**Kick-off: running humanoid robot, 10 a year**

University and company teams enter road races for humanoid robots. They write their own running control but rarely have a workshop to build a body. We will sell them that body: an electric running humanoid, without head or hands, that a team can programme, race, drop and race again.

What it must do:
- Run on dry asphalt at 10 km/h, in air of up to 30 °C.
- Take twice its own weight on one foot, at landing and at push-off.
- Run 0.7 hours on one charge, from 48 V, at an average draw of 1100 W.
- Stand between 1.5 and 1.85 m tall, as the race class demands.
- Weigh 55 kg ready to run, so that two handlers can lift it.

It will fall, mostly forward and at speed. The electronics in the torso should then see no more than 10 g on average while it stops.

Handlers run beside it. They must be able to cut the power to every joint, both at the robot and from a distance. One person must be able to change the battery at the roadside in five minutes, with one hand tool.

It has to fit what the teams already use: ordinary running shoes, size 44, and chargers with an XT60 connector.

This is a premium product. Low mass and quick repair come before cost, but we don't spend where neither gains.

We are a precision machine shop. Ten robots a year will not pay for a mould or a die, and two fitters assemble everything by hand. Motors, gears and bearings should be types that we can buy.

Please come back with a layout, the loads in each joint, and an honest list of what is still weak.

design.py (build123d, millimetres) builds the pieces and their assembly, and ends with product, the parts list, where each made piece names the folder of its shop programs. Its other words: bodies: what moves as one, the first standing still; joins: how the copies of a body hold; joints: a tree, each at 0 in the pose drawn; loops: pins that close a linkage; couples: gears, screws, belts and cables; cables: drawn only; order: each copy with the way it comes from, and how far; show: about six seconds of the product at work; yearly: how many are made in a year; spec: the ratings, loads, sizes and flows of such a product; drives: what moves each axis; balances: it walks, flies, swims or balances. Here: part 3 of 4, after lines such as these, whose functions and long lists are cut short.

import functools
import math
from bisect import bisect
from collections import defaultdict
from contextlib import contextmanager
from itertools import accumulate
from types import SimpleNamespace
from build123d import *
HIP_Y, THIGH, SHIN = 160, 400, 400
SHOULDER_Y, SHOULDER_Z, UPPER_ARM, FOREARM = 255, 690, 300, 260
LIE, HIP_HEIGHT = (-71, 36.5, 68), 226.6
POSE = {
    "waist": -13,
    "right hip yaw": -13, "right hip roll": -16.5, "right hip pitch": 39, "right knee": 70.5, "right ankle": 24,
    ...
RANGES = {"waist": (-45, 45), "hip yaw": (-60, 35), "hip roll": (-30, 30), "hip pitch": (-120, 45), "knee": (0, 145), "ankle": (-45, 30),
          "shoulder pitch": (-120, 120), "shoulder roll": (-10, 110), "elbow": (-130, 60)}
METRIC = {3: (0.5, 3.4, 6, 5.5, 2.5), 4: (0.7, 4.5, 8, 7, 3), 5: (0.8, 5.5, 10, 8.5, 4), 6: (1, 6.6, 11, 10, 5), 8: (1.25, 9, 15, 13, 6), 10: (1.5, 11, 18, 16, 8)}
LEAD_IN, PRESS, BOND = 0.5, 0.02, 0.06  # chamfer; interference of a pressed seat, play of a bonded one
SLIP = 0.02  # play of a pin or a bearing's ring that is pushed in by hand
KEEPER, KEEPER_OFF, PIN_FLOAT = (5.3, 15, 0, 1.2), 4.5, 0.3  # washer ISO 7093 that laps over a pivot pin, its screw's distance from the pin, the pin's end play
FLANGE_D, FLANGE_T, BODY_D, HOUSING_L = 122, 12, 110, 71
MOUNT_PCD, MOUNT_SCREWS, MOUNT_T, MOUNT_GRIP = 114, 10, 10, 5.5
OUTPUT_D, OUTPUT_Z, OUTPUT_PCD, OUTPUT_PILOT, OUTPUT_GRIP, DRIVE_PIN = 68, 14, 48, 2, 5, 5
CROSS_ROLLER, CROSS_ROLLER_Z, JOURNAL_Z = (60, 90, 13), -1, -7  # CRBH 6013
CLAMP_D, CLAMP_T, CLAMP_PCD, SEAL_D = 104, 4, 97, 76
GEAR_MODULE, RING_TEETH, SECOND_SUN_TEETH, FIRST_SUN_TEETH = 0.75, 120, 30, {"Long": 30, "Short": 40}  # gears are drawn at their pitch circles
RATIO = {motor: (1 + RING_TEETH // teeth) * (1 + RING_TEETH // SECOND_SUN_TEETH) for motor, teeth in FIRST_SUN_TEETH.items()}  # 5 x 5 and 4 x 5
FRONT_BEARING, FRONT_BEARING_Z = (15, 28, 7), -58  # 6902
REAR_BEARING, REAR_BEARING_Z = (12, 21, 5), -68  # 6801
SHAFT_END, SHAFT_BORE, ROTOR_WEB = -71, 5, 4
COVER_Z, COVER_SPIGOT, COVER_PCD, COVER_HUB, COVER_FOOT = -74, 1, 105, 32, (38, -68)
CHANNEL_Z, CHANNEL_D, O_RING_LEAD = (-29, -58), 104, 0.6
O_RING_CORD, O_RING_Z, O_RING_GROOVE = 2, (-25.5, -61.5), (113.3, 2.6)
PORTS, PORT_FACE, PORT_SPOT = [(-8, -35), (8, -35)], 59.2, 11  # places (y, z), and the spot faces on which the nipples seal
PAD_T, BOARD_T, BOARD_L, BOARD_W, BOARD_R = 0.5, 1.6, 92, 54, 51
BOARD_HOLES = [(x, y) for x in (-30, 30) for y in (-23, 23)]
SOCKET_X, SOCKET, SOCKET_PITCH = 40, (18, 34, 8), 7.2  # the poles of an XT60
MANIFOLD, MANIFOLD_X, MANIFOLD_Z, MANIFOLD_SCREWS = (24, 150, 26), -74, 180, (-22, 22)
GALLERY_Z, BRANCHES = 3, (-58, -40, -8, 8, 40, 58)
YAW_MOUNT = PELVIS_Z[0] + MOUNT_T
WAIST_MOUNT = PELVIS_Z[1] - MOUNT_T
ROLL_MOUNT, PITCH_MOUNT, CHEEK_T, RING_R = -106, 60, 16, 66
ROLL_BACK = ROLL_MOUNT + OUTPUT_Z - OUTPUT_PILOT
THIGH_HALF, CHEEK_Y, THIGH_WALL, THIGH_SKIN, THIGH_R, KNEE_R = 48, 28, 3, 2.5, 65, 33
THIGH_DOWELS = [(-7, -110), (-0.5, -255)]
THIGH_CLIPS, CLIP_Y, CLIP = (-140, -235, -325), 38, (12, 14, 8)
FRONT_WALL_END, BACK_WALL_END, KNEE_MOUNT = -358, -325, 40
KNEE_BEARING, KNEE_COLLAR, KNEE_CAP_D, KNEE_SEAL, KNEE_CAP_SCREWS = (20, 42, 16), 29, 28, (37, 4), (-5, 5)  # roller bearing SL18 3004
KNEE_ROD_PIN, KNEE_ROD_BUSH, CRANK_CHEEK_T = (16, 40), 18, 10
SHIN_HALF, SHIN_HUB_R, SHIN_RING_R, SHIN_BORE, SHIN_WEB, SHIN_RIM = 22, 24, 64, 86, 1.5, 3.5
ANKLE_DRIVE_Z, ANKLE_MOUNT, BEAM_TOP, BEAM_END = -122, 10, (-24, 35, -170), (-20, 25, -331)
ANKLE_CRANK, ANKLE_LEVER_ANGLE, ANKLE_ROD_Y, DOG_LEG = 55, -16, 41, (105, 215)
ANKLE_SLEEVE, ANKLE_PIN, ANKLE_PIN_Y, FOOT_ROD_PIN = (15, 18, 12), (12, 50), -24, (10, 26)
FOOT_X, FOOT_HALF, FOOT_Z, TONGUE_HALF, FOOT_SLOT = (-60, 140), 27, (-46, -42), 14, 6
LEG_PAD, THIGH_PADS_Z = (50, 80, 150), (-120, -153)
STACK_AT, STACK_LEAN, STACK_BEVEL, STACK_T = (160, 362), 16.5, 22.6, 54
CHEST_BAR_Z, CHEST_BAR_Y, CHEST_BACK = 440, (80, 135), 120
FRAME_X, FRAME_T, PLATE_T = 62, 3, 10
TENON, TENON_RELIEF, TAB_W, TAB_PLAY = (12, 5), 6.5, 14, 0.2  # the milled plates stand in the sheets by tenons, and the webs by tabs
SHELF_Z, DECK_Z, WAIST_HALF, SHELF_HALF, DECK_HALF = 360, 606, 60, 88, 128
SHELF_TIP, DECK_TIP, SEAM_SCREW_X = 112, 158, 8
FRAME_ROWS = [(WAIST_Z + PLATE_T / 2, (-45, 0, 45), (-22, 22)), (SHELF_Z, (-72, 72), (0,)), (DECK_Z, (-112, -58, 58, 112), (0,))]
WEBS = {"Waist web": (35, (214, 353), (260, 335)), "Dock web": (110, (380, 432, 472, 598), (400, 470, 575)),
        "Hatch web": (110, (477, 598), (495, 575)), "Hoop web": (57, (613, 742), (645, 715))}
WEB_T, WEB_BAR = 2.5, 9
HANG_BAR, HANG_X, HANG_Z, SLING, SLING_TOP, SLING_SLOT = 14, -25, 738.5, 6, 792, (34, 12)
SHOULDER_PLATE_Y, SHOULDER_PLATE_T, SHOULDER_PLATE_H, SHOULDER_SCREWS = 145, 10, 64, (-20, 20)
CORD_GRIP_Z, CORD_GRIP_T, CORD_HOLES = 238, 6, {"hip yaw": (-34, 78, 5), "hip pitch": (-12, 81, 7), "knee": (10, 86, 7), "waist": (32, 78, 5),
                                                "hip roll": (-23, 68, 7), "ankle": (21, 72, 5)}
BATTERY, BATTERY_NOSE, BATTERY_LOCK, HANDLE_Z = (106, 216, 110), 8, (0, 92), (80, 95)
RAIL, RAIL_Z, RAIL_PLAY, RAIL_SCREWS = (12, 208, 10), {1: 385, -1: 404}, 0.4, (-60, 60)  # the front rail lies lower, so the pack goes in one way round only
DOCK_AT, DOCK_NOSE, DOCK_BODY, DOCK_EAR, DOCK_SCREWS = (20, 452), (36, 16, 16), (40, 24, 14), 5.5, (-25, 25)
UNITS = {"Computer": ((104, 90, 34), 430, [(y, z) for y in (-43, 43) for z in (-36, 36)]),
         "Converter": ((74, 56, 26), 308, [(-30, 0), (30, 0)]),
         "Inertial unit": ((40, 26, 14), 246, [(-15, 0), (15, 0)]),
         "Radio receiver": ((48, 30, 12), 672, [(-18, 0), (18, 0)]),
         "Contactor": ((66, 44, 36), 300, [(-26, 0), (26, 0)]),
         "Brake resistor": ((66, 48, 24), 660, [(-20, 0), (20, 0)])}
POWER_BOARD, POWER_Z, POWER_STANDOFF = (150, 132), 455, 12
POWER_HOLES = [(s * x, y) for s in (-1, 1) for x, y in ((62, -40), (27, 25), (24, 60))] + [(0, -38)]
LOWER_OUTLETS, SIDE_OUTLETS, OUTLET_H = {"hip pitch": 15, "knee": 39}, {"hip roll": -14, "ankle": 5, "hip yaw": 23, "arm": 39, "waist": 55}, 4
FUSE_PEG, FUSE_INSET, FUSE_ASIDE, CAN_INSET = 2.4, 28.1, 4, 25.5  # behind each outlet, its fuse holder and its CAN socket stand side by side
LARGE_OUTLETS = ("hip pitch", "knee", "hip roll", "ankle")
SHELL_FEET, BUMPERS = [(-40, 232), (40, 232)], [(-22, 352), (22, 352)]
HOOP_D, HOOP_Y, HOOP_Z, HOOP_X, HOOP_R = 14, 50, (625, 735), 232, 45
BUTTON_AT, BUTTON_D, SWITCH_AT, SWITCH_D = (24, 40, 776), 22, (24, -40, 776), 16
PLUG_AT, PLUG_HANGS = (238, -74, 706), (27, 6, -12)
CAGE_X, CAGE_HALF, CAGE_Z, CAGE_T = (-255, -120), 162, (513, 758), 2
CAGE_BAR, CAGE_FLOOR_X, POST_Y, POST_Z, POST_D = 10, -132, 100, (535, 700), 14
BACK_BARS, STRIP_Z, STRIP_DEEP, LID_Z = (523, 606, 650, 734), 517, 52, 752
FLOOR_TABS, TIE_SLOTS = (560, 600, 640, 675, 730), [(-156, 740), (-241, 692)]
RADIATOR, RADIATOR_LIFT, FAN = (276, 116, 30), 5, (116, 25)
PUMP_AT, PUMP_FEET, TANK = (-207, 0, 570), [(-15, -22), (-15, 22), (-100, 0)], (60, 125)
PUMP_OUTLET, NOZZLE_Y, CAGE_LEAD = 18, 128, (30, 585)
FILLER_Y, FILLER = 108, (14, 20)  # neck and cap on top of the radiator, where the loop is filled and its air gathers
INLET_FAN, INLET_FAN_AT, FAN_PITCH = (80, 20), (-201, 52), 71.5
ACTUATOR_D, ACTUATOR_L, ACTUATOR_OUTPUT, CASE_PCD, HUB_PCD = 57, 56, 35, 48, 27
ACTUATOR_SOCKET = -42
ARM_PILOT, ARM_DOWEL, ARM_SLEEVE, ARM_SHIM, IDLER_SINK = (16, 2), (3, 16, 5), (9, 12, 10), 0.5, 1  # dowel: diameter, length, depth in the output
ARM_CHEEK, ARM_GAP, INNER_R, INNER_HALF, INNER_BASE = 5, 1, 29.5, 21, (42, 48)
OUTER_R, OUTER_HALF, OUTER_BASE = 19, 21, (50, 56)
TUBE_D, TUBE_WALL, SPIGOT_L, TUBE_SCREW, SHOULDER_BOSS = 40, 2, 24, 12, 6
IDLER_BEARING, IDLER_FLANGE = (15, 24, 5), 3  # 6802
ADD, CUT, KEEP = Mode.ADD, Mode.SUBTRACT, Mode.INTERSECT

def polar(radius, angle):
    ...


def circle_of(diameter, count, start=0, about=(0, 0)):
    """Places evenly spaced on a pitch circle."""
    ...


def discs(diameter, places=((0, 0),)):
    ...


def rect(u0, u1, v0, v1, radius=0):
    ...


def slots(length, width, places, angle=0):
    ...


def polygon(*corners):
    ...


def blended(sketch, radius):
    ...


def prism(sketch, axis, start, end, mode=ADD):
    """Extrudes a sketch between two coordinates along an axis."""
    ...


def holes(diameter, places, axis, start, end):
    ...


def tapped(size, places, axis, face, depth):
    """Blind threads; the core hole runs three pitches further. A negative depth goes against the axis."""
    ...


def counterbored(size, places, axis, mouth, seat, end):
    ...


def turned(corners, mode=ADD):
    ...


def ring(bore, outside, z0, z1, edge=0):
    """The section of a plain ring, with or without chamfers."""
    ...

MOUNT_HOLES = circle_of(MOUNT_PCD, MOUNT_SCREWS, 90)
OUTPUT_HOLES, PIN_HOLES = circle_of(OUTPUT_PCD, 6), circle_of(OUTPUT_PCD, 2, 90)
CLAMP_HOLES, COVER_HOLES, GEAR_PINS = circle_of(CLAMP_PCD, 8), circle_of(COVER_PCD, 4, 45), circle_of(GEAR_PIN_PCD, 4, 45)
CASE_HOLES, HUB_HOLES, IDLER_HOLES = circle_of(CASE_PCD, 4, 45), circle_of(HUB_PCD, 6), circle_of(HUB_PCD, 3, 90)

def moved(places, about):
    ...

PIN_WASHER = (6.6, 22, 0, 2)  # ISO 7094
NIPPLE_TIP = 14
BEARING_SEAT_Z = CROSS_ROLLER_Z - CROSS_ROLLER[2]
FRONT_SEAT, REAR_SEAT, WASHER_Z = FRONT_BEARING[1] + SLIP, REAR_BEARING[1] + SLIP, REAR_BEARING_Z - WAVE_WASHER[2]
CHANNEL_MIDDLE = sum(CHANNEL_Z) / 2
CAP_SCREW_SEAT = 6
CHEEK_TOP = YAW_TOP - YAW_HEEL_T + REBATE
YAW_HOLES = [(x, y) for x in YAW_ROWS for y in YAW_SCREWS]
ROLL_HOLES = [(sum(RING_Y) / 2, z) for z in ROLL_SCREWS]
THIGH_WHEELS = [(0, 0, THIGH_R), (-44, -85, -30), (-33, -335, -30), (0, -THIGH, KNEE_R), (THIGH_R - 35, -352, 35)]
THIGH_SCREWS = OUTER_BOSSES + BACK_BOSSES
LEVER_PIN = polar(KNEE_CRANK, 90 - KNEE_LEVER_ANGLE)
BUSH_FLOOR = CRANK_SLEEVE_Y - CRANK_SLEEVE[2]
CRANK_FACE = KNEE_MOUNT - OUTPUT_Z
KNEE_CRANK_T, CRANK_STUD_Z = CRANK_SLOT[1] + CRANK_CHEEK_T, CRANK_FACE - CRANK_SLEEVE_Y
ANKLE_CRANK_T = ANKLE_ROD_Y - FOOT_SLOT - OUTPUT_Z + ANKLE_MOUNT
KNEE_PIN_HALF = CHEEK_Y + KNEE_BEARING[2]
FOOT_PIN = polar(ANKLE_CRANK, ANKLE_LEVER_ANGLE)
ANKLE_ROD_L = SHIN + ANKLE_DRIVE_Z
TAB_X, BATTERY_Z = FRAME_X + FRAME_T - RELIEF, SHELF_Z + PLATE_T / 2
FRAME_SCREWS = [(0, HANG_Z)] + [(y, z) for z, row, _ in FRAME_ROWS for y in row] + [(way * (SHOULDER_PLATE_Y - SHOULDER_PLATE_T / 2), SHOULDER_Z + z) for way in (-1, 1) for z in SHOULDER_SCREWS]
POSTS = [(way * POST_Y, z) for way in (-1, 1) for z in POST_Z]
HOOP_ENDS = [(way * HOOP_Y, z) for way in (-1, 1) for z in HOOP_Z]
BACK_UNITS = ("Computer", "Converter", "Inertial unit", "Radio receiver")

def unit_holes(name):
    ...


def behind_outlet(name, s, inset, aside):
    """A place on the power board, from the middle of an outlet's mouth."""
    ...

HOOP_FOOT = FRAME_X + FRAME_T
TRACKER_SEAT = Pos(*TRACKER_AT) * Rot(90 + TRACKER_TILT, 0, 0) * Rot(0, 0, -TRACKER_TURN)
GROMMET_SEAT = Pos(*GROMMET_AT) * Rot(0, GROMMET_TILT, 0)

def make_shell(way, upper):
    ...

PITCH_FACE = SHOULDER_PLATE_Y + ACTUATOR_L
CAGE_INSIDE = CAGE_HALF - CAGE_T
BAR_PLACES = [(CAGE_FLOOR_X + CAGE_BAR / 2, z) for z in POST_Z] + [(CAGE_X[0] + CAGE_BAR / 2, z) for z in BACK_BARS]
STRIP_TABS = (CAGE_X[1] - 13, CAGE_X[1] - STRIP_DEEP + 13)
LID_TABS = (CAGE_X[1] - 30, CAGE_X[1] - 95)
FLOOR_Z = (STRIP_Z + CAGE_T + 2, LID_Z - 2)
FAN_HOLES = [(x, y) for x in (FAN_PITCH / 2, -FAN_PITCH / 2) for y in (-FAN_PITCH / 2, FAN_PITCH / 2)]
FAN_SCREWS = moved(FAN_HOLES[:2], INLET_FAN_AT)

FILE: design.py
def tabbed_sheet(u0, u1, tabs):
    """A sheet across the cage, with tabs that stand in both sides; y of the sheet is y of the torso."""
    prism(rect(u0, u1, -CAGE_INSIDE + TAB_PLAY / 2, CAGE_INSIDE - TAB_PLAY / 2), "Z", 0, CAGE_T)
    for u in tabs:
        prism(rect(u - TAB_W / 2, u + TAB_W / 2, -CAGE_HALF, CAGE_HALF), "Z", 0, CAGE_T)


RADIATOR_Z = sum(BACK_BARS[2:]) / 2
RADIATOR_FEET = [(way * POST_Y, z - RADIATOR_Z) for way in (-1, 1) for z in BACK_BARS[2:]]
PUMP_HOLES = moved(PUMP_FEET, PUMP_AT[1:])


def make_cage_floor():
    with BuildPart() as floor:
        tabbed_sheet(*FLOOR_Z, FLOOR_TABS)
        holes(METRIC[5][1], [(z, y) for y, z in POSTS], "Z", 0, CAGE_T)
        holes(METRIC[4][1], [(z, y) for y, z in PUMP_HOLES], "Z", 0, CAGE_T)
        for way in (-1, 1):
            prism(rect(618, 686, way * 6, way * 145, 8), "Z", 0, CAGE_T, CUT)
            prism(rect(712, 742, way * 6, way * 145, 8), "Z", 0, CAGE_T, CUT)
        prism(rect(550, 606, 12, 145, 8), "Z", 0, CAGE_T, CUT)
    return floor.part


def make_cage_strip():
    with BuildPart() as strip:
        tabbed_sheet(CAGE_X[1] - STRIP_DEEP, CAGE_X[1], STRIP_TABS)
        prism(slots(12, 4, [(x, y) for x in (-132, -158) for y in (-128, 128)]), "Z", 0, CAGE_T, CUT)
        holes(METRIC[4][1], FAN_SCREWS, "Z", 0, CAGE_T)
    return strip.part


def make_cage_lid():
    with BuildPart() as lid:
        tabbed_sheet(CAGE_X[0] + 14, CAGE_X[1], LID_TABS)
        prism(slots(80, 24, [(-185, 36 * k) for k in range(-3, 4)]), "Z", 0, CAGE_T, CUT)
        prism(rect(CAGE_X[0], -185, FILLER_Y - 12, FILLER_Y + 12), "Z", 0, CAGE_T, CUT)
    return lid.part


def make_cage_bar():
    with BuildPart() as bar:
        Box(CAGE_BAR, 2 * CAGE_INSIDE, CAGE_BAR)
        for way in (-1, 1):
            tapped(4, [(0, 0)], "Y", way * CAGE_INSIDE, -way * 11)
        holes(METRIC[5][1], [(-POST_Y, 0), (POST_Y, 0)], "X", -CAGE_BAR / 2, CAGE_BAR / 2)
    return bar.part


POST_L = -CAGE_FLOOR_X - CAGE_BAR - HOOP_FOOT
POST_SECTION = ring(0, POST_D, 0, POST_L, LEAD_IN)


def make_cage_post():
    with BuildPart() as post:
        turned(POST_SECTION)
        tapped(5, [(0, 0)], "Z", 0, 12)
        tapped(5, [(0, 0)], "Z", POST_L, -12)
    return post.part


def fan_frame(size, u, v, z0, z1):
    """An axial fan: frame, hub and blades."""
    prism(rect(u - size / 2, u + size / 2, v - size / 2, v + size / 2, 5), "Z", z0, z1)
    for angle in range(0, 360, 60):
        gap = polygon((u, v), *(moved([polar(size, angle + a)], (u, v))[0] for a in (0, 24))) & discs(size - 6, [(u, v)])
        prism(gap - discs(size / 3, [(u, v)]), "Z", z0, z1, CUT)


def make_radiator():
    """Core, filler, four feet and two fans; z = 0 lies on the cage's back bars, and x runs across."""
    across, up, deep = RADIATOR
    with BuildPart() as radiator:
        prism(rect(-across / 2, across / 2, -up / 2, up / 2, 4), "Z", RADIATOR_LIFT, RADIATOR_LIFT + deep)
        prism(discs(10, RADIATOR_FEET), "Z", 0, RADIATOR_LIFT)
        holes(5, RADIATOR_FEET, "Z", 0, 10)
        for way in (-1, 1):
            fan_frame(FAN[0] - 2, way * FAN[0] / 2, 0, RADIATOR_LIFT + deep, RADIATOR_LIFT + deep + FAN[1])
        prism(discs(9, [(way * NOZZLE_Y, RADIATOR_LIFT + deep / 2) for way in (-1, 1)]), "Y", -up / 2 - 14, -up / 2)
        for diameter, low, high in zip(FILLER, (0, 6), (6, 13)):
            prism(discs(diameter, [(FILLER_Y, RADIATOR_LIFT + deep / 2)]), "Y", up / 2 + low, up / 2 + high)
    return radiator.part


PUMP_LIFT = CAGE_FLOOR_X - CAGE_T - PUMP_AT[0]
NOZZLE_X = CAGE_X[0] + CAGE_BAR + RADIATOR_LIFT + RADIATOR[2] / 2


def make_pump():
    """The pump's head and motor on their bracket; z = 0 lies on the cage's floor, and x runs across."""
    with BuildPart() as pump:
        prism(rect(-34, 34, PUMP_LIFT - 34, PUMP_LIFT + 34, 12), "X", -28, 8)
        prism(rect(-24, -6, -28, 28, 3), "Z", 0, PUMP_LIFT - 30)
        prism(rect(-108, -10, -7, 7, 3), "Z", 0, 12)
        holes(4, PUMP_FEET, "Z", 0, 10)
        prism(discs(9, [(0, PUMP_LIFT - PUMP_OUTLET)]), "X", 8, 24)
    return pump.part


def make_tank():
    with BuildPart() as tank:
        prism(discs(TANK[0], [(0, PUMP_LIFT)]), "X", -28 - TANK[1] + 12, -28)
        prism(discs(9, [(-NOZZLE_Y, CAGE_FLOOR_X - CAGE_T - NOZZLE_X)]), "Y", 0, -TANK[0] / 2 - 10)
        prism(discs(TANK[0] - 6, [(0, PUMP_LIFT)]), "X", -28 - TANK[1] + 16, -28, CUT)
    return tank.part


def make_inlet_fan():
    with BuildPart() as fan:
        fan_frame(INLET_FAN[0], 0, 0, 0, INLET_FAN[1])
        holes(4, FAN_HOLES, "Z", 0, INLET_FAN[1])
    return fan.part


# Arms

INNER_Y = ((ACTUATOR_L + ARM_SHIM) / 2, (ACTUATOR_L + ARM_SHIM) / 2 + ARM_CHEEK)
OUTER_Y = (INNER_Y[1] + ARM_GAP, INNER_Y[1] + ARM_GAP + ARM_CHEEK)
SPIGOT_D = TUBE_D - 2 * TUBE_WALL - 0.3
IDLER_Y, DOWEL_HOLES, DOWEL_BORE = INNER_Y[0] - ARM_SHIM - IDLER_SINK, circle_of(HUB_PCD, 2, 90), ARM_DOWEL[0] + 0.05
HUB_T, PILOT_D, IDLER_END = ARM_CHEEK + ARM_GAP, ARM_PILOT[0] - 2 * SLIP, IDLER_Y + 0.5 - OUTER_Y[1]

HUB_SECTION = [(ARM_SLEEVE[0], -ARM_PILOT[1]), (PILOT_D, -ARM_PILOT[1], LEAD_IN), (PILOT_D, 0), (ACTUATOR_OUTPUT, 0, 0.3), (ACTUATOR_OUTPUT, HUB_T, 0.3),
               (ARM_SLEEVE[1] + SLIP, HUB_T, LEAD_IN), (ARM_SLEEVE[1] + SLIP, HUB_T + ARM_CHEEK - ARM_SLEEVE[2]), (ARM_SLEEVE[0], HUB_T + ARM_CHEEK - ARM_SLEEVE[2])]
IDLER_SECTION = [(9, IDLER_END), (IDLER_BEARING[0] - SLIP, IDLER_END, LEAD_IN), (IDLER_BEARING[0] - SLIP, 0), (ACTUATOR_OUTPUT, 0),
                 (ACTUATOR_OUTPUT, IDLER_FLANGE, 0.3), (9, IDLER_FLANGE)]
UPPER_TUBE = UPPER_ARM - OUTER_BASE[1] - INNER_BASE[1]
FOREARM_TUBE = FOREARM - OUTER_BASE[1]


def make_actuator_case():
    """z = 0 is its output face."""
    with BuildPart() as case:
        turned([(0, -ACTUATOR_L), (ACTUATOR_D, -ACTUATOR_L, 0.6), (ACTUATOR_D, -20.5), (ACTUATOR_D - 1, -20), (ACTUATOR_D, -19.5), (ACTUATOR_D, 0, 0.6), (ACTUATOR_OUTPUT + 0.4, 0),
                (ACTUATOR_OUTPUT + 0.4, -10.2), (0, -10.2)])
        holes(3, CASE_HOLES, "Z", 0, -8)
        holes(3, CASE_HOLES, "Z", -ACTUATOR_L, 8 - ACTUATOR_L)
        holes(IDLER_BEARING[1] + SLIP, [(0, 0)], "Z", -ACTUATOR_L, IDLER_SINK - ACTUATOR_L)
        holes(IDLER_BEARING[1] - 3, [(0, 0)], "Z", -ACTUATOR_L, IDLER_SINK + 0.5 - ACTUATOR_L)
        prism(rect(ACTUATOR_D / 2 - 3, 40, -8, 8), "Z", ACTUATOR_SOCKET - 4, ACTUATOR_SOCKET + 4, CUT)
    return case.part


def make_actuator_output():
    with BuildPart() as output:
        turned(ring(0, ACTUATOR_OUTPUT, -10, 0))
        holes(3, HUB_HOLES, "Z", 0, -9)
        holes(ARM_PILOT[0], [(0, 0)], "Z", 0, -ARM_PILOT[1] - 0.5)
        holes(ARM_DOWEL[0] + SLIP, DOWEL_HOLES, "Z", 0, -ARM_DOWEL[2])  # H7, a sliding fit for the h8 dowel
    return output.part


def inner_fork():
    """Holds an actuator by both ends, with a shim behind it; its output looks to -y. The idler bearing reaches into its back and centres it."""
    (near, far), (low, high) = INNER_Y, INNER_BASE
    prism(blended(discs(2 * INNER_R) + rect(-INNER_HALF, INNER_HALF, 0, high), 12), "Y", -far, far)
    prism(rect(-near, near, -60, low, 5.5), "X", -40, 40, CUT)
    holes(ACTUATOR_OUTPUT + 2, [(0, 0)], "Y", -far, -near)
    holes(IDLER_BEARING[1] - PRESS, [(0, 0)], "Y", near, far)
    for way in (-1, 1):
        counterbored(3, CASE_HOLES, "Y", way * far, way * (near + 2), way * near)


def spigot(base, way):
    """Takes an arm tube, with a thread across it for two screws."""
    prism(discs(SPIGOT_D), "Z", base, base + way * SPIGOT_L)
    holes(25, [(0, 0)], "Z", base - way * 6, base + way * SPIGOT_L)
    holes(4, [(0, base + way * TUBE_SCREW)], "Y", -TUBE_D, TUBE_D)


def make_shoulder_fork():
    with BuildPart() as fork:
        inner_fork()
        prism(discs(ACTUATOR_OUTPUT), "Z", INNER_BASE[1], INNER_BASE[1] + SHOULDER_BOSS)
        holes(METRIC[3][1], HUB_HOLES, "Z", INNER_BASE[0], INNER_BASE[1] + SHOULDER_BOSS)
        holes(DOWEL_BORE, DOWEL_HOLES, "Z", INNER_BASE[0], INNER_BASE[1] + SHOULDER_BOSS)
        prism(discs(PILOT_D), "Z", INNER_BASE[1], INNER_BASE[1] + SHOULDER_BOSS + ARM_PILOT[1])
    return fork.part


def make_elbow_fork():
    with BuildPart() as fork:
        inner_fork()
        spigot(INNER_BASE[1], 1)
    return fork.part


def make_outer_fork():
    (near, far), (low, high) = OUTER_Y, OUTER_BASE
    with BuildPart() as fork:
        prism(discs(2 * OUTER_R) + polygon((-OUTER_R, 0), (-OUTER_HALF, -high), (OUTER_HALF, -high), (OUTER_R, 0)), "Y", -far, far)
        prism(rect(-near, near, -low, 60, 5.5), "X", -40, 40, CUT)
        spigot(-high, -1)
        holes(METRIC[3][1], HUB_HOLES, "Y", -far, -near)
        holes(ARM_SLEEVE[1] - PRESS, [(0, 0)], "Y", -far, -near)
        holes(DOWEL_BORE, circle_of(HUB_PCD, 6, 90), "Y", -far, -near)
        holes(3, IDLER_HOLES, "Y", near, far)
        holes(IDLER_BEARING[0] + 0.05, [(0, 0)], "Y", near, far)
    return fork.part


def make_arm_hub():
    with BuildPart() as hub:
        turned(HUB_SECTION)
        holes(METRIC[3][1], HUB_HOLES, "Z", 0, HUB_T)
        holes(DOWEL_BORE, DOWEL_HOLES, "Z", 0, HUB_T)
    return hub.part


def make_arm_shim():
    """Fills the fork behind the actuator; its sheet is chosen to suit the actuator's length."""
    with BuildPart() as shim:
        prism(discs(ACTUATOR_D - 1), "Z", 0, ARM_SHIM)
        holes(ACTUATOR_OUTPUT + 2, [(0, 0)], "Z", 0, ARM_SHIM)
        holes(METRIC[3][1], CASE_HOLES, "Z", 0, ARM_SHIM)
    return shim.part


def make_idler_pin():
    """z = 0 lies on the outer fork."""
    with BuildPart() as pin:
        turned(IDLER_SECTION)
        holes(METRIC[3][1], IDLER_HOLES, "Z", 0, IDLER_FLANGE)
    return pin.part


def make_arm_tube(length, end_axis):
    with BuildPart() as tube:
        turned(ring(TUBE_D - 2 * TUBE_WALL, TUBE_D, -length, 0))
        holes(METRIC[4][1], [(0, -TUBE_SCREW)], "Y", -TUBE_D, TUBE_D)
        holes(METRIC[4][1], [(0, TUBE_SCREW - length)], end_axis, -TUBE_D, TUBE_D)
    return tube.part


def make_upper_arm():
    return make_arm_tube(UPPER_TUBE, "X")


def make_forearm():
    return make_arm_tube(FOREARM_TUBE, "Y")


def make_back_shell_upper():
    return make_shell(-1, upper=True)


def make_back_shell_lower():
    return make_shell(-1, upper=False)


def make_chest_shell_upper():
    return make_shell(1, upper=True)


def make_chest_shell_lower():
    return make_shell(1, upper=False)


# Layout: where each copy stands, which link carries it, and when it goes in

X, Y, Z = Vector(1, 0, 0), Vector(0, 1, 0), Vector(0, 0, 1)
SIDES = {"right": -1, "left": 1}
frames = {"pelvis": Pos(0, 0, HIP_HEIGHT) * Rot(*LIE)}
places, bodies = defaultdict(list), defaultdict(list, pelvis=[])
joints, joins, loops, couples, drives, cables, order = [], [], [], [], [], [], []
benches, units = [[]], {}


def point(place, *at):
    return [round(v, 4) for v in (place * Pos(*at)).position]


def heading(place, way):
    return [round(v, 6) for v in ((place * Pos(Vector(way).normalized())).position - place.position)]


def facing(at, z, x=None):
    """A place at a point, with its z along one way and its x along another."""
    return Plane(at, x_dir=x or (Y if abs(Vector(z).X) > 0.9 else X), z_dir=z).location


def hinge(name, on, moves, at, axis, angle, limits=None):
    """Adds a link that turns on another, drawn at angle; limits count from the standing pose."""
    pivot = frames[on] * Pos(*at)
    frames[moves] = pivot * Location((0, 0, 0), tuple(axis), angle)
    joints.append({"name": name, "type": "hinge", "on": on, "moves": moves, "at": point(pivot, 0, 0, 0), "axis": heading(pivot, axis)})
    if limits:
        joints[-1]["range"] = [limit - angle for limit in limits]
    return frames[moves]


def axis_of(side, kind, on, moves, at, axis):
    """One of the controller's axes. Roll and yaw of the right side are mirrored."""
    low, high = RANGES[kind]
    mirrored = side == "right" and axis != Y
    return hinge(f"{side} {kind}", on, moves, at, axis, POSE[f"{side} {kind}"], (-high, -low) if mirrored else (low, high))


def copy(piece, link, place):
    places[piece].append(place)
    bodies[link].append(f"{piece}-{len(places[piece])}")
    return bodies[link][-1]


def step(names, way, travel):
    benches[-1].append({"put": names, "from": way, "travel": travel} if benches[-1] else {"put": names})


def fit(piece, link, place, way=Z, travel=60, on=None, by=None):
    """Puts one copy in its place, coming from way in its own frame, and joins it to another."""
    name = copy(piece, link, place)
    step([name], heading(place, way), travel)
    if by:
        joins.append([name, on, by])
    return name


def fit_unit(parts, way=Z, travel=60):
    """Puts in the parts (piece, link, place) of one bought unit together."""
    names = [copy(*part) for part in parts]
    step(names, heading(parts[0][2], way), travel)
    return names


def fit_bearing(name, place, outer, inner, seat=None, way=Z, travel=40):
    """The outer ring is pressed into seat; with none, it only slides in."""
    rings = fit_unit([(f"{name} outer ring", outer, place), (f"{name} inner ring", inner, place)], way, travel)
    if seat:
        joins.append([rings[0], seat, "press"])
    return rings[1]


def screws(size, length, link, place, axis, level, spots, way=1):
    """A set of cap screws at the sketch places spots, whose heads bear at level and look along way."""
    normal = {"X": X, "Y": Y, "Z": Z}[axis] * way
    seats = [{"X": (level, u, v), "Y": (u, level, v), "Z": (u, v, level)}[axis] for u, v in spots]
    step([copy(f"Screw M{size}x{length}, thread lock", link, place * facing(seat, normal)) for seat in seats], heading(place, normal), length + 12)


@contextmanager
def bench(name, place, way, travel):
    """What is put in meanwhile is built aside, and then goes in as one."""
    benches.append([])
    yield
    order.append({"group": name, "steps": benches.pop()})
    step([f"@{name}"], heading(place, way), travel)


# Rated and peak torque in N m, degrees a second. Air gap 76 mm at 22 and 65 kPa, gears 92 %, 3250 rpm at most
# The long motor lasts at its full rating only in its water jacket
# The ankle's driver holds it to 75 A
RATING = {("Long", True): (100, 295, 780), ("Long", False): (80, 200, 780), ("Short", False): (44, 130, 900)}
ARM_RATING = (9, 27, 600)


def leg_drive(joint, case, output, seat, output_seat, motor, ports=None):
    """Builds a leg drive and screws it to the link case; seat is its mounting face, and output_seat the same as its output stands.
    With ports, their angle, it has a water jacket."""
    axis, cooled = joint.removesuffix(" crank"), ports is not None
    rotor, stage = f"{axis} rotor", f"{axis} first stage"
    main = next(j for j in joints if j["name"] == joint)
    joints.extend({"name": link, "type": "hinge", "on": case, "moves": link, "at": point(seat, 0, 0, 0), "axis": main["axis"]} for link in (rotor, stage))
    rear = seat * Pos(0, 0, COVER_Z) * Rot(180, 0, 0)
    unit = units[axis] = SimpleNamespace(link=case, seat=seat, rear=rear, ports=[])
    with bench(f"{joint} drive", seat, -Z, 100):
        housing = fit("Cooled housing" if cooled or case == "pelvis" else "Drive housing", case, seat)  # inside the pelvis its channel only saves weight
        gears = f"{RATIO[motor]} to 1"
        ring_gear, carrier, first = fit_unit([(f"Ring gear {gears}", case, seat), (f"Planet carrier {gears}", output, output_seat), (f"First carrier {gears}", stage, seat)], -Z, 95)
        joins.append([ring_gear, housing, "glue"])
        stator = fit(f"{motor} stator", case, seat, -Z, 40, housing, "glue")
        fit("Encoder rod", output, output_seat, -Z, 55, carrier, "glue")
        fit_bearing("Output bearing", seat * Pos(0, 0, BEARING_SEAT_Z), case, output)
        fit("Output flange", output, output_seat, Z, 30)
        screws(6, 12, output, output_seat, "Z", JOURNAL_Z + 5, [(0, 0)])
        clamp = fit("Bearing clamp", case, seat, Z, 25)
        fit("Output seal", case, seat, Z, 25, clamp, "press")
        screws(3, 10, case, seat, "Z", CLAMP_T, CLAMP_HOLES)
        if cooled:
            sleeve = seat * Rot(0, 0, ports)
            fit("Baffle", case, sleeve * facing((CHANNEL_D / 2, 0, CHANNEL_MIDDLE), X), Z, 20, housing, "glue")
            with bench(f"{joint} jacket", seat, -Z, 60):
                jacket = fit("Water jacket", case, sleeve)
                for z in O_RING_Z:
                    benches[-1].append({"put": [copy("Jacket O-ring", case, seat * Pos(0, 0, z))], "in_place": "opened"})  # folded into its groove
            for y, z in PORTS:
                unit.ports.append(sleeve * facing((PORT_FACE, y, z), X))
                fit("Hose nipple M5", case, unit.ports[-1], Z, 20)
            joins.append([jacket, housing, "glue"])
        with bench(f"{joint} rotor", seat, -Z, 60):
            cover = fit("Drive cover", case, seat)
            fit("Wave washer", case, seat * Pos(0, 0, WASHER_Z), Z, 30)
            with bench(f"{joint} shaft", seat, Z, 40):
                shaft = fit("Rotor shaft", rotor, seat)
                front = fit_bearing("Front rotor bearing", seat * Pos(0, 0, FRONT_BEARING_Z), case, rotor, way=-Z)
                back = fit_bearing("Rear rotor bearing", seat * Pos(0, 0, REAR_BEARING_Z), case, rotor, way=-Z)
                magnets = fit(f"{motor} magnet ring", rotor, seat, -Z, 40, shaft, "glue")
                sun = fit(f"Sun gear {gears}", rotor, seat, Z, 20, shaft, "glue")
            fit("Encoder rod bush", rotor, seat * Pos(0, 0, SHAFT_END), -Z, 10, shaft, "press")
            fit("Encoder magnet", rotor, seat, -Z, 10, shaft, "glue")
        # Both bearings slide on and are bonded to the shaft. The front one is bonded in the cover too; the rear one floats on its wave washer
        joins.extend([[back, shaft, "glue"], [front, shaft, "glue"], [front.replace("inner", "outer"), cover, "glue"]])
        screws(3, 10, case, seat, "Z", COVER_Z, COVER_HOLES, -1)
        fit("Thermal pad", case, rear, Z, 10)
        with bench(f"{joint} board", rear, Z, 15):
            board = fit("Driver board", case, rear * Pos(0, 0, PAD_T))
            fit("Drive socket", case, rear * Pos(SOCKET_X, 0, PAD_T + BOARD_T), Z, 10, board, "solder")
            fit("Motor socket", case, rear * Pos(0, 0, PAD_T + BOARD_T), Z, 10, board, "solder")
        fit("Drive cap", case, rear, Z, 20)
        screws(3, 10, case, rear, "Z", CAP_SCREW_SEAT, BOARD_HOLES)
    screws(4, 12, case, seat, "Z", MOUNT_GRIP, MOUNT_HOLES)
    couples.append({"follows": rotor, "drive": joint, "ratio": RATIO[motor], "between": [sun, carrier], "unit": True})
    couples.append({"follows": stage, "drive": joint, "ratio": 1 + RING_TEETH // SECOND_SUN_TEETH, "between": [first, carrier], "unit": True})
    # Knee and ankle are named as the driven joints; their drives turn cranks, which the rods follow one to one
    drives.append({"joint": axis, "by": [stator, magnets], **dict(zip(("rated", "peak", "speed"), RATING[motor, cooled])), "brake": False})


def output_screws(link, seat):
    screws(6, 35, link, seat, "Z", OUTPUT_Z + OUTPUT_GRIP, OUTPUT_HOLES)


def kept_pin(piece, link, end, diameter):
    """A pin is pushed into its fork, and shut in by a washer that is screwed down beside it; end lies on the pin, with x toward the screw."""
    keeper = end * Pos(diameter / 2 + KEEPER_OFF, 0, 0)
    fit(piece, link, end, Z, 60)
    fit("Keeper washer", link, keeper, Z, 10)
    screws(5, 8, link, keeper, "Z", KEEPER[3], [(0, 0)])


def build_shin(side, s):
    """Shin with its knee pin, ankle drive, rod and foot."""
    shin_link, foot_link, ankle = f"{side} shin", f"{side} foot", POSE[f"{side} ankle"]
    shin, foot, out = frames[shin_link], frames[foot_link], Y * s
    crank_link, rod_link = f"{side} ankle crank", f"{side} ankle rod"
    crank = hinge(crank_link, shin_link, crank_link, (0, 0, ANKLE_DRIVE_Z), Y, ankle)
    rod = hinge(rod_link, crank_link, rod_link, (FOOT_PIN[0], 0, FOOT_PIN[1]), Y, -ankle)
    loops.append({"between": [rod_link, foot_link], "at": point(foot, FOOT_PIN[0], 0, FOOT_PIN[1]), "axis": heading(foot, Y)})
    name = fit(f"{side.title()} shin", shin_link, shin)
    pin = fit("Knee pin", shin_link, shin * facing((0, 0, 0), out), Z, 75, name, "press")
    for way, collar in ((-s, name), (s, pin)):
        fit("Knee V-ring", shin_link, shin * facing((0, way * SHIN_HALF, 0), Y * way), Z, 25, collar, "press")
    arm = Vector(FOOT_PIN[0], 0, FOOT_PIN[1])
    output = crank * facing((0, s * ANKLE_MOUNT, 0), -out, arm)
    leg_drive(crank_link, shin_link, crank_link, shin * facing((0, s * ANKLE_MOUNT, ANKLE_DRIVE_Z), -out, -X), output, "Long")
    fit("Ankle crank", crank_link, output * Pos(0, 0, OUTPUT_Z))
    output_screws(crank_link, output)
    stud = output * Pos(ANKLE_CRANK, 0, OUTPUT_Z + ANKLE_CRANK_T)
    fit("Ankle crank sleeve", crank_link, stud, Z, 20)
    with bench(rod_link, shin, -out, 40):
        bar = fit("Ankle rod", rod_link, rod * Rot(0, 0, 90 - 90 * s))
        fit("Ankle crank bush", rod_link, rod * facing((0, -s * ANKLE_ROD_Y, 0), Y), Z, 20, bar, "press")
        fit("Ankle rod bush", rod_link, rod * facing((0, 0, -ANKLE_ROD_L), Y), Z, 20, bar, "press")
    fit("Pin washer", crank_link, stud * Pos(0, 0, ANKLE_SLEEVE[2]), Z, 10)
    screws(6, 16, crank_link, stud, "Z", ANKLE_SLEEVE[2] + PIN_WASHER[3], [(0, 0)])
    with bench(f"{side} foot", shin, -Z, 80):
        sole = fit("Foot", foot_link, foot)
        for way in (-1, 1):
            fit("Ankle bush", foot_link, foot * facing((0, way * TONGUE_HALF, 0), Y * way), Z, 20, sole, "press")
    kept_pin("Ankle pin", shin_link, shin * facing((0, s * ANKLE_PIN_Y, -SHIN), -out, Z), ANKLE_PIN[0])
    kept_pin("Foot pin", foot_link, foot * facing(arm - Y * TONGUE_HALF, -Y, -arm), FOOT_ROD_PIN[0])
    return sole


def on_thigh_back(y, z):
    """A place on the straight back face of the thigh, with x toward the knee."""
    (x0, z0, radius), (x1, z1, _) = THIGH_WHEELS[1:3]
    down = Vector(x1 - x0, 0, z1 - z0).normalized()
    normal = Y.cross(down)
    start = Vector(x0, y, z0) + normal * radius
    return facing(start + down * ((z - start.Z) / down.Z), normal, down)


def build_leg(side, s):
    yaw_link, roll_link, thigh_link, shin_link, foot_link = (f"{side} {name}" for name in ("yaw bracket", "roll bracket", "thigh", "shin", "foot"))
    crank_link, rod_link, knee, out = f"{side} knee crank", f"{side} knee rod", POSE[f"{side} knee"], Y * s
    yaw = axis_of(side, "hip yaw", "pelvis", yaw_link, (0, s * HIP_Y, 0), Z)
    roll = axis_of(side, "hip roll", yaw_link, roll_link, (0, 0, 0), X)
    thigh = axis_of(side, "hip pitch", roll_link, thigh_link, (0, 0, 0), Y)
    shin = axis_of(side, "knee", thigh_link, shin_link, (0, 0, -THIGH), Y)
    foot = axis_of(side, "ankle", shin_link, foot_link, (0, 0, -SHIN), Y)
    crank = hinge(crank_link, thigh_link, crank_link, (0, 0, 0), Y, knee)
    hinge(rod_link, crank_link, rod_link, (LEVER_PIN[0], 0, LEVER_PIN[1]), Y, -knee)
    loops.append({"between": [rod_link, shin_link], "at": point(shin, LEVER_PIN[0], 0, LEVER_PIN[1]), "axis": heading(shin, Y)})

    yaw_output = yaw * facing((0, 0, YAW_MOUNT), -Z)
    leg_drive(f"{side} hip yaw", "pelvis", yaw_link, frames["pelvis"] * facing((0, s * HIP_Y, YAW_MOUNT), -Z, -X), yaw_output, "Short")
    roll_output = roll * facing((ROLL_MOUNT, 0, 0), X)
    with bench(yaw_link, yaw, -Z, 40):
        fit("Yaw cheek", yaw_link, yaw)
        fit("Yaw plate", yaw_link, yaw, Z, 20)
        screws(6, 20, yaw_link, yaw, "Z", CHEEK_TOP + 8, YAW_HOLES)
        leg_drive(f"{side} hip roll", yaw_link, roll_link, yaw * facing((ROLL_MOUNT, 0, 0), X, -Z), roll_output, "Long", ports=-135 * s)
    output_screws(yaw_link, yaw_output)

    bracket = roll * Rot(90 + 90 * s, 0, 0)
    pitch_output = thigh * facing((0, -s * PITCH_MOUNT, 0), out)
    with bench(roll_link, roll, X, 200):
        fit("Pitch ring", roll_link, bracket)
        fit("Roll plate", roll_link, bracket, -X, 20)
        screws(6, 16, roll_link, bracket, "X", ROLL_BACK + 6.5, ROLL_HOLES, -1)
        leg_drive(f"{side} hip pitch", roll_link, thigh_link, roll * facing((0, -s * PITCH_MOUNT, 0), out, -X), pitch_output, "Long", ports=-40 * s)
    output_screws(roll_link, roll_output)

    with bench(f"{side} thigh tub", thigh, out, 150):
        tub = fit(f"{side.title()} thigh tub", thigh_link, thigh)
        fit("Knee crank bush", thigh_link, thigh * facing((0, s * BUSH_FLOOR, 0), out), Z, 80, tub, "press")
        fit_bearing("Knee bearing", thigh * facing((0, -s * KNEE_PIN_HALF, -THIGH), out), thigh_link, shin_link, tub, Z, 80)
        for pin, (x, z) in zip(("Diamond pin", "Thigh dowel"), THIGH_DOWELS):
            fit(pin, thigh_link, thigh * facing((x, s * (CHEEK_Y - 9), z), out), Z, 20, tub, "press")
    output_screws(thigh_link, pitch_output)
    knee_output, arm = crank * facing((0, s * KNEE_MOUNT, 0), -out), Vector(LEVER_PIN[0], 0, LEVER_PIN[1])
    with bench(f"{side} lower leg", thigh, out, 130):
        cover = fit(f"{side.title()} thigh cover", thigh_link, thigh)
        fit_bearing("Knee bearing", thigh * facing((0, s * KNEE_PIN_HALF, -THIGH), -out), thigh_link, shin_link, cover)
        leg_drive(crank_link, thigh_link, crank_link, thigh * facing((0, s * KNEE_MOUNT, 0), -out, -X), knee_output, "Long", ports=20 * s)
        lever = fit(f"{side.title()} knee crank", crank_link, knee_output * Pos(0, 0, OUTPUT_Z))
        output_screws(crank_link, knee_output)
        fit("Knee crank sleeve", crank_link, knee_output * Pos(0, 0, OUTPUT_Z + CRANK_STUD_Z), Z, 20, lever, "glue")
        with bench(shin_link, thigh, -out, 160):
            sole = build_shin(side, s)
        with bench(rod_link, thigh, X, 60):
            bar = fit("Knee rod", rod_link, frames[rod_link])
            for z in (0, -THIGH):
                fit("Knee rod bush", rod_link, frames[rod_link] * facing((0, 0, z), Y), Z, 25, bar, "press")
        kept_pin("Knee crank pin", crank_link, crank * facing(arm + out * (CRANK_FACE - KNEE_CRANK_T), -out, -arm), KNEE_ROD_PIN[0])
        kept_pin("Knee lever pin", shin_link, shin * facing(arm - out * KNEE_ROD_PIN[1] / 2, -out, -arm), KNEE_ROD_PIN[0])
    screws(4, 30, thigh_link, thigh, "Y", s * THIGH_HALF, THIGH_SCREWS, s)
    units[thigh_link] = [thigh * on_thigh_back(s * CLIP_Y, z) for z in THIGH_CLIPS]
    for place in units[thigh_link]:
        fit("Cable clip", thigh_link, place, Z, 10, cover, "glue")
    for way, cheek in ((-s, tub), (s, cover)):
        end = shin * facing((0, way * KNEE_PIN_HALF, 0), Y * way)
        fit("Knee seal", thigh_link, end, Z, 15, cheek, "press")
        fit("Knee cap", shin_link, end, Z, 20)
        screws(4, 12, shin_link, end, "Z", 0, [(x, 0) for x in KNEE_CAP_SCREWS])
    shoe, _ = fit_unit([(f"{side.title()} shoe", foot_link, foot), (f"{side.title()} heel tread", foot_link, foot)], -Z, 80)
    joins.append([shoe, sole, "glue"])  # the shoe is laced on
    below = tub
    for k, z in enumerate(THIGH_PADS_Z):
        below = fit("Leg pad", thigh_link, thigh * Pos(THIGH_R + k * LEG_PAD[0], 0, z), X, 20, below, "glue")
    fit("Leg pad", shin_link, shin * Pos(BODY_D / 2 - 1, s * (SHIN_HALF + 0.5 + LEG_PAD[1] / 2), ANKLE_DRIVE_Z + 4), X, 20, f"Drive housing-{len(places['Drive housing'])}", "glue")


def arm_actuator(joint, case, output, seat, output_seat, way, travel):
    parts = fit_unit([("Arm actuator case", case, seat), ("Arm actuator output", output, output_seat)], way, travel)
    drives.append({"joint": joint, "by": parts, **dict(zip(("rated", "peak", "speed"), ARM_RATING)), "brake": False})
    units[joint] = SimpleNamespace(link=case, seat=seat, output_seat=output_seat)


def arm_dowel(joint, link, fork):
    """Clocks a fork on its actuator's output. The dowel slides in dry, which spares the actuator's bearing, and is bonded in the fork by a drop of wicking anaerobic compound."""
    fit("Arm dowel", link, units[joint].output_seat * Pos(*DOWEL_HOLES[0], -ARM_DOWEL[2]), Z, 20, fork, "glue")


def arm_joint(joint, case, output, fork, inner, outer, socket):
    """Actuator, hub, idler bearing and outer fork, on an inner fork that stands at inner; the actuator's socket looks along socket."""
    face = facing((0, -INNER_Y[0], 0), -Y, socket)
    arm_actuator(joint, case, output, inner * face, outer * face, X, 70)
    fit("Arm shim", case, inner * facing((0, INNER_Y[0] - ARM_SHIM, 0), Y), X, 70)
    race = fit_bearing("Idler bearing", inner * facing((0, IDLER_Y, 0), Y), case, output, fork, Z, 15)
    for way in (-1, 1):
        screws(3, 8, case, inner, "Y", way * (INNER_Y[0] + 2), CASE_HOLES, way)
    fit("Arm hub", output, outer * face, Z, 15)
    yoke = fit("Outer fork", output, outer, -Z, 70)
    fit("Arm sleeve", output, outer * face * Pos(0, 0, HUB_T + ARM_CHEEK - ARM_SLEEVE[2]), Z, 15, yoke, "press")
    arm_dowel(joint, output, yoke)
    screws(3, 16, output, outer, "Y", -OUTER_Y[1], HUB_HOLES, -1)
    fit("Idler pin", output, outer * facing((0, OUTER_Y[1], 0), Y, -X), Z, 20, race, "glue")  # slides in, with anaerobic retaining compound
    screws(3, 8, output, outer, "Y", OUTER_Y[1] + IDLER_FLANGE, IDLER_HOLES)


def tube_screws(link, place, z):
    for way in (-1, 1):
        screws(4, 8, link, place, "Y", way * TUBE_D / 2, [(0, z)], way)


def build_arm(side, s):
    shoulder_link, upper_link, fore_link = (f"{side} {name}" for name in ("shoulder", "upper arm", "forearm"))
    shoulder = frames[shoulder_link]
    upper = axis_of(side, "shoulder roll", shoulder_link, upper_link, (0, 0, 0), X)
    fore = axis_of(side, "elbow", upper_link, fore_link, (0, 0, -UPPER_ARM), Y)
    cone = frames["torso"] * facing((0, 0, SHOULDER_Z), Y * s, -X * s)
    fit("Shoulder cone", "torso", cone)
    screws(3, 8, "torso", cone, "Z", PITCH_FACE + 2, CASE_HOLES)
    inner, outer = shoulder * facing((0, 0, 0), -Y * s, Z * s), upper * Rot(0, 0, 90)
    fork = fit("Shoulder fork", shoulder_link, inner, -Z, 20)
    arm_dowel(f"{side} shoulder pitch", shoulder_link, fork)
    screws(3, 20, shoulder_link, inner, "Z", INNER_BASE[0], HUB_HOLES, -1)
    arm_joint(f"{side} shoulder roll", shoulder_link, upper_link, fork, inner, outer, X * s)
    fit("Upper arm", upper_link, outer * Pos(0, 0, -OUTER_BASE[1]), -Z, 30)
    tube_screws(upper_link, outer, -OUTER_BASE[1] - TUBE_SCREW)
    inner, outer = upper * Pos(0, 0, -UPPER_ARM) * Rot(0, 0, 90 - 90 * s), fore * Rot(0, 0, 90 - 90 * s)
    fork = fit("Elbow fork", upper_link, inner, -Z, 30)
    tube_screws(upper_link, inner, INNER_BASE[1] + TUBE_SCREW)
    arm_joint(f"{side} elbow", upper_link, fore_link, fork, inner, outer, -X * s)
    fit("Forearm", fore_link, outer * Pos(0, 0, -OUTER_BASE[1]), -Z, 30)
    tube_screws(fore_link, outer, -OUTER_BASE[1] - TUBE_SCREW)


def build_pelvis():
    pelvis = frames["pelvis"]
    torso = hinge("waist", "pelvis", "torso", (0, 0, 0), Z, POSE["waist"], RANGES["waist"])
    fit("Pelvis", "pelvis", pelvis)
    leg_drive("waist", "pelvis", "torso", pelvis * facing((0, 0, WAIST_MOUNT), Z, X), torso * Pos(0, 0, WAIST_MOUNT), "Short")
    for k, name in enumerate(("supply", "return")):
        bar = pelvis * Pos(MANIFOLD_X - (k + 0.5) * MANIFOLD[0], 0, MANIFOLD_Z)
        ports = [bar * facing((0, y, -MANIFOLD[2] / 2), -Z) for y in BRANCHES]
        units[name] = SimpleNamespace(ports=ports, feed=bar * facing((0, MANIFOLD[1] / 2, GALLERY_Z), Y))
        with bench(f"{name} manifold", pelvis, -X, 20):
            fit("Manifold", "pelvis", bar)
            step([copy("Hose nipple M5", "pelvis", port) for port in ports], heading(bar, -Z), 20)
            fit("Hose nipple M10", "pelvis", units[name].feed, Z, 20)
            fit("Port plug", "pelvis", bar * facing((0, -MANIFOLD[1] / 2, GALLERY_Z), -Y), Z, 15)
    screws(5, 55, "pelvis", pelvis, "X", MANIFOLD_X - 2 * MANIFOLD[0], [(y, MANIFOLD_Z - 8) for y in MANIFOLD_SCREWS], -1)


def frame_unit(name, way):
    torso = frames["torso"]
    units[name] = torso * facing((way * HOOP_FOOT, 0, UNITS[name][1]), X * way, Y * way)
    fit(name, "torso", units[name], Z, 10)
    screws(4, 12, "torso", torso, "X", way * FRAME_X, unit_holes(name), -way)


def shell_group(way, word):
    """Half of the shell, which four screws hold."""
    torso = frames["torso"]
    with bench(f"{word} shell", torso, X * way, 270):
        lower = fit(f"{word} shell lower", "torso", torso)
        upper = fit(f"{word} shell upper", "torso", torso, Z, 20, lower, "glue")
        if way > 0:
            fit("Tracker", "torso", torso * TRACKER_SEAT, Z, 10, upper, "glue")
            for name, at in (("Stop button", BUTTON_AT), ("Power switch", SWITCH_AT)):
                fit(name, "torso", torso * Pos(*at), Z, 40, upper, "clamp")  # by its own nut, which is not drawn
            fit("Lead grommet", "torso", torso * GROMMET_SEAT, Z, 15, upper, "glue")
    screws(4, 8, "torso", torso, "X", way * (HOOP_FOOT + 4), SHELL_FEET, way)
    for s in SIDES.values():
        screws(4, 12, "torso", torso, "Y", s * (DECK_TIP + 4), [(way * SEAM_SCREW_X, DECK_Z)], s)
    return lower


def load_battery():
    """The pack goes into the closed shell as it does at the roadside; then the flanks are shut, by screws without thread lock."""
    torso = frames["torso"]
    fit("Battery", "torso", torso * Pos(0, 0, BATTERY_Z), Y, 270)
    fit("Battery thumb screw", "torso", torso * facing((*BATTERY_LOCK, SHELF_Z - PLATE_T / 2), -Z), Z, 20)
    for side, s in SIDES.items():
        for way, word in ((1, "chest"), (-1, "back")):
            fit(f"{side.title()} {word} flank panel", "torso", torso, Y * s, 40)
            fit("Hatch screw", "torso", torso * facing((way * SEAM_SCREW_X, s * (SHELF_TIP + 4), SHELF_Z), Y * s), Z, 24)


def back_screws(spots):
    """Each plate is screwed to the back plate as soon as its tenons are in."""
    screws(5, 12, "torso", frames["torso"], "X", -HOOP_FOOT, spots, -1)


def battery_rail(way):
    torso = frames["torso"]
    fit("Battery rail", "torso", torso * Pos(way * FRAME_X, 0, RAIL_Z[way]) * Rot(0, 90 + 90 * way, 0), X, 10)
    screws(4, 12, "torso", torso, "X", way * HOOP_FOOT, [(y, RAIL_Z[way]) for y in RAIL_SCREWS], way)

def build_torso():
    torso = frames["torso"]
    fit("Waist plate", "torso", torso, Z, 20)
    output_screws("torso", torso * Pos(0, 0, WAIST_MOUNT))
    waist_row, shelf_row, deck_row = ([(y, z) for y in row] for z, row, _ in FRAME_ROWS)
    with bench("back plate", torso, -X, 8):
        back = fit("Back frame plate", "torso", torso * Plane.YZ.offset(-HOOP_FOOT).location)
        for name in BACK_UNITS:
            frame_unit(name, -1)
        step([copy("Cage post", "torso", torso * facing((-HOOP_FOOT, y, z), -X)) for y, z in POSTS], heading(torso, -X), 10)
        screws(5, 12, "torso", torso, "X", -FRAME_X, POSTS)
        battery_rail(-1)
    back_screws(waist_row)
    middle = torso * Pos(0, 0, CORD_GRIP_Z + CORD_GRIP_T / 2)
    grips = [fit("Cord grip", "torso", middle * Rot(90 - 90 * s, 0, 0) * Pos(0, 0, -CORD_GRIP_T / 2), X, 20, back, "glue") for s in (-1, 1)]
    for name, row in (("Battery shelf", shelf_row), ("Deck", deck_row)):
        fit(name, "torso", torso, X, 140)
        back_screws(row)
    for side, s in SIDES.items():
        shoulder = axis_of(side, "shoulder pitch", "torso", f"{side} shoulder", (0, s * SHOULDER_Y, SHOULDER_Z), Y)
        plate = torso * Pos(0, s * SHOULDER_PLATE_Y, SHOULDER_Z) * Rot(0, 0, 90 - 90 * s)
        with bench(f"{side} shoulder plate", torso, X, 140):
            fit("Shoulder plate", "torso", plate)
            arm_actuator(f"{side} shoulder pitch", "torso", f"{side} shoulder", torso * facing((0, s * PITCH_FACE, SHOULDER_Z), Y * s, Z),
                         shoulder * facing((0, s * (PITCH_FACE - SHOULDER_Y), 0), Y * s, Z), Z, 10)
            screws(3, 10, "torso", plate, "Y", -5, CASE_HOLES, -1)
        back_screws([(y, z) for y, z in FRAME_SCREWS if z > DECK_Z and s * y > 0])
    fit("Hang bar", "torso", torso * facing((0, 0, HANG_Z), X), Z, 140)
    back_screws([(0, HANG_Z)])
    for name, s in (("Waist web", -1), ("Waist web", 1), ("Dock web", -1), ("Hatch web", 1), ("Hoop web", -1), ("Hoop web", 1)):
        fit(name, "torso", torso * facing((0, s * WEBS[name][0] + WEB_T * (s > 0), 0), -Y), X, 140)
    with bench("front plate", torso, X, 30):
        front = fit("Front frame plate", "torso", torso * Plane.YZ.offset(FRAME_X).location)
        step([copy("Crash hoop", "torso", torso * Pos(0, s * HOOP_Y, 0)) for s in (-1, 1)], heading(torso, X), 10)
        screws(6, 16, "torso", torso, "X", FRAME_X, HOOP_ENDS, -1)
        frame_unit("Contactor", 1)
        frame_unit("Brake resistor", 1)
        rack = torso * facing((HOOP_FOOT, 0, POWER_Z), X)
        step([copy("Standoff", "torso", rack * Pos(x, y)) for x, y in POWER_HOLES], heading(rack, Z), 10)
        screws(3, 8, "torso", rack, "Z", -FRAME_T, POWER_HOLES, -1)
        units["Power board"] = rack * Pos(0, 0, POWER_STANDOFF)
        fit("Power board", "torso", units["Power board"], Z, 10)
        screws(3, 8, "torso", rack, "Z", POWER_STANDOFF + BOARD_T, POWER_HOLES)
        battery_rail(1)
    screws(5, 12, "torso", torso, "X", HOOP_FOOT, FRAME_SCREWS)
    joins.extend([grip, front, "glue"] for grip in grips)
    dock = torso * facing((DOCK_AT[0], -WEBS["Dock web"][0] - WEB_T, DOCK_AT[1]), -Y)
    units["dock"] = dock
    fit("Battery socket", "torso", dock, Z, 35)
    screws(3, 8, "torso", dock, "Z", DOCK_EAR, [(x, 0) for x in DOCK_SCREWS])
    belly = shell_group(1, "Chest")
    shell_group(-1, "Back")
    load_battery()
    return belly


def build_cage():
    torso = frames["torso"]

    def side_screws(bars):
        for way in (-1, 1):
            screws(4, 12, "torso", torso, "Y", way * CAGE_HALF, bars, way)

    with bench("cage", torso, -X, 30):
        fit("Cage side", "torso", torso * facing((0, CAGE_HALF, 0), -Y))
        with bench("cage strip", torso, -Y, 10):
            fit("Cage strip", "torso", torso * Pos(0, 0, STRIP_Z))
            fit("Inlet fan", "torso", torso * Pos(*INLET_FAN_AT, STRIP_Z + CAGE_T), Z, 10)
            screws(4, 12, "torso", torso, "Z", STRIP_Z, FAN_SCREWS, -1)
        with bench("cage floor", torso, -Y, 10):
            fit("Cage floor", "torso", torso * facing((CAGE_FLOOR_X, 0, 0), -X, Z))
            units["pump"] = torso * facing((CAGE_FLOOR_X - CAGE_T, *PUMP_AT[1:]), -X, Y)
            fit_unit([("Pump", "torso", units["pump"]), ("Tank", "torso", units["pump"])], Z, 10)
            screws(4, 8, "torso", torso, "X", CAGE_FLOOR_X, PUMP_HOLES)
        fit("Cage lid", "torso", torso * Pos(0, 0, LID_Z), -Y, 10)
        step([copy("Cage bar", "torso", torso * Pos(x, 0, z)) for x, z in BAR_PLACES[:4]], heading(torso, -Y), 330)
        fit("Cage side", "torso", torso * facing((0, -CAGE_INSIDE, 0), -Y), Z, 10)
        side_screws(BAR_PLACES[:4])
    screws(5, 20, "torso", torso, "X", CAGE_FLOOR_X - CAGE_T, POSTS, -1)
    with bench("radiator", torso, -X, 90):
        units["radiator"] = torso * facing((CAGE_X[0] + CAGE_BAR, 0, RADIATOR_Z), X)
        fit("Radiator", "torso", units["radiator"])
        step([copy("Cage bar", "torso", torso * Pos(x, 0, z)) for x, z in BAR_PLACES[4:]], heading(torso, -X), 10)
        screws(5, 16, "torso", units["radiator"], "Z", -CAGE_BAR, RADIATOR_FEET, -1)
    side_screws(BAR_PLACES[4:])


def build_chest_pads(belly):
    torso = frames["torso"]
    stack = torso * Pos(STACK_AT[0], 0, STACK_AT[1]) * Rot(0, STACK_LEAN, 0)
    pad = fit("Belly pad", "torso", torso, X, 20, belly, "glue")
    for s in (-1, 1):
        fit("Chest bar", "torso", torso * Pos(0, s * sum(CHEST_BAR_Y) / 2, 0), Y * s + X, 20, pad, "glue")
    block = fit("Chest block", "torso", stack, X, 20, pad, "glue")
    fit("Chest block", "torso", stack * Pos(0, 0, STACK_T), X, 170, block, "glue")
    fit("Chest nose", "torso", stack * Pos(0, 0, -STACK_T), -Z, 20, block, "glue")


build_pelvis()
for side_name, side_sign in SIDES.items():
    build_leg(side_name, side_sign)
belly_shell = build_torso()
build_cage()
for side_name, side_sign in SIDES.items():
    build_arm(side_name, side_sign)
build_chest_pads(belly_shell)
fit("Charging plug", "torso", frames["torso"] * facing(PLUG_AT, PLUG_HANGS, Vector(PLUG_HANGS).cross(Y)), Z, 40)
order += benches.pop()


# Cables, hoses and laces; each loop is long enough for the whole range of the joints that it passes

RUBBER, RED, HOSE, LACE = "black rubber", "red rubber", "#e6e9ec plastic", "#ecebf2 fabric"


def on(link, place, at, way=None):
    return [link, point(place, *at), way and heading(place, way)]


def mirrored(s):
    """Gives a function for points (link, x, y, z) of the left side, or their mirror images."""
    return lambda link, x, y, z, way=None: on(link, frames[link], (x, s * y, z), way and (way.X, s * way.Y, way.Z))


def cable(diameter, finish, *through):
    """Where no direction is given, the cable runs as the points before and after it lie."""
    for before, here, after in zip(through[:1] + through, through, through[1:] + through[-1:]):
        if not here[2]:
            way = sum((Vector(b[1]) - Vector(a[1])).normalized() for a, b in ((before, here), (here, after)) if a is not b)
            here[2] = [round(v, 4) for v in way.normalized()]
    cables.append({"d": diameter, "finish": finish, "through": list(through)})


def plug(axis):
    """Where a cable enters a leg drive's socket."""
    return on(units[axis].link, units[axis].rear, (SOCKET_X + SOCKET[0] - 4, 0, PAD_T + BOARD_T + SOCKET[2] / 2), -X)


def docked(x):
    """Where a lead leaves the battery's socket."""
    return on("torso", units["dock"], (x, DOCK_BODY[1] / 2, DOCK_BODY[2] / 2), Y)


def arm_plug(axis, half, way):
    return on(units[axis].link, units[axis].seat, (ACTUATOR_D / 2 - 3, half * 4, ACTUATOR_SOCKET), X * way)


def outlet(name, s):
    return on("torso", units["Power board"], (*behind_outlet(name, s, 0, 0), BOARD_T + OUTLET_H), -Y if name in LOWER_OUTLETS else X * s)


def can_lead(name, s):
    """The CAN pair leaves its cable behind the plug, and arches over it to its own socket."""
    aside = -FUSE_ASIDE if name in LARGE_OUTLETS else FUSE_ASIDE
    arch = [(0, 0, OUTLET_H, Z), (CAN_INSET / 2, aside / 2, 15, None), (CAN_INSET, aside, OUTLET_H, -Z)]
    cable(2, RUBBER, *(on("torso", units["Power board"], (*behind_outlet(name, s, inset, off), BOARD_T + high), way) for inset, off, high, way in arch))


def gripped(name, s):
    x, y, _ = CORD_HOLES[name]
    return mirrored(s)("torso", x, y, CORD_GRIP_Z + CORD_GRIP_T / 2, -Z)


def nipple(link, place, way):
    """The hose is pushed on as far as the hexagon; way is 1 for a hose that leaves."""
    return [on(link, place, (0, 0, z), Z * way) for z in (5, NIPPLE_TIP + 2)][::way]


def band(diameter, finish, link, place, radius, z):
    """A tie or a clip round the z axis of a place."""
    cable(diameter, finish, *(on(link, place, (*polar(radius, angle), z), (*polar(1, angle + 90), 0)) for angle in range(0, 361, 60)))
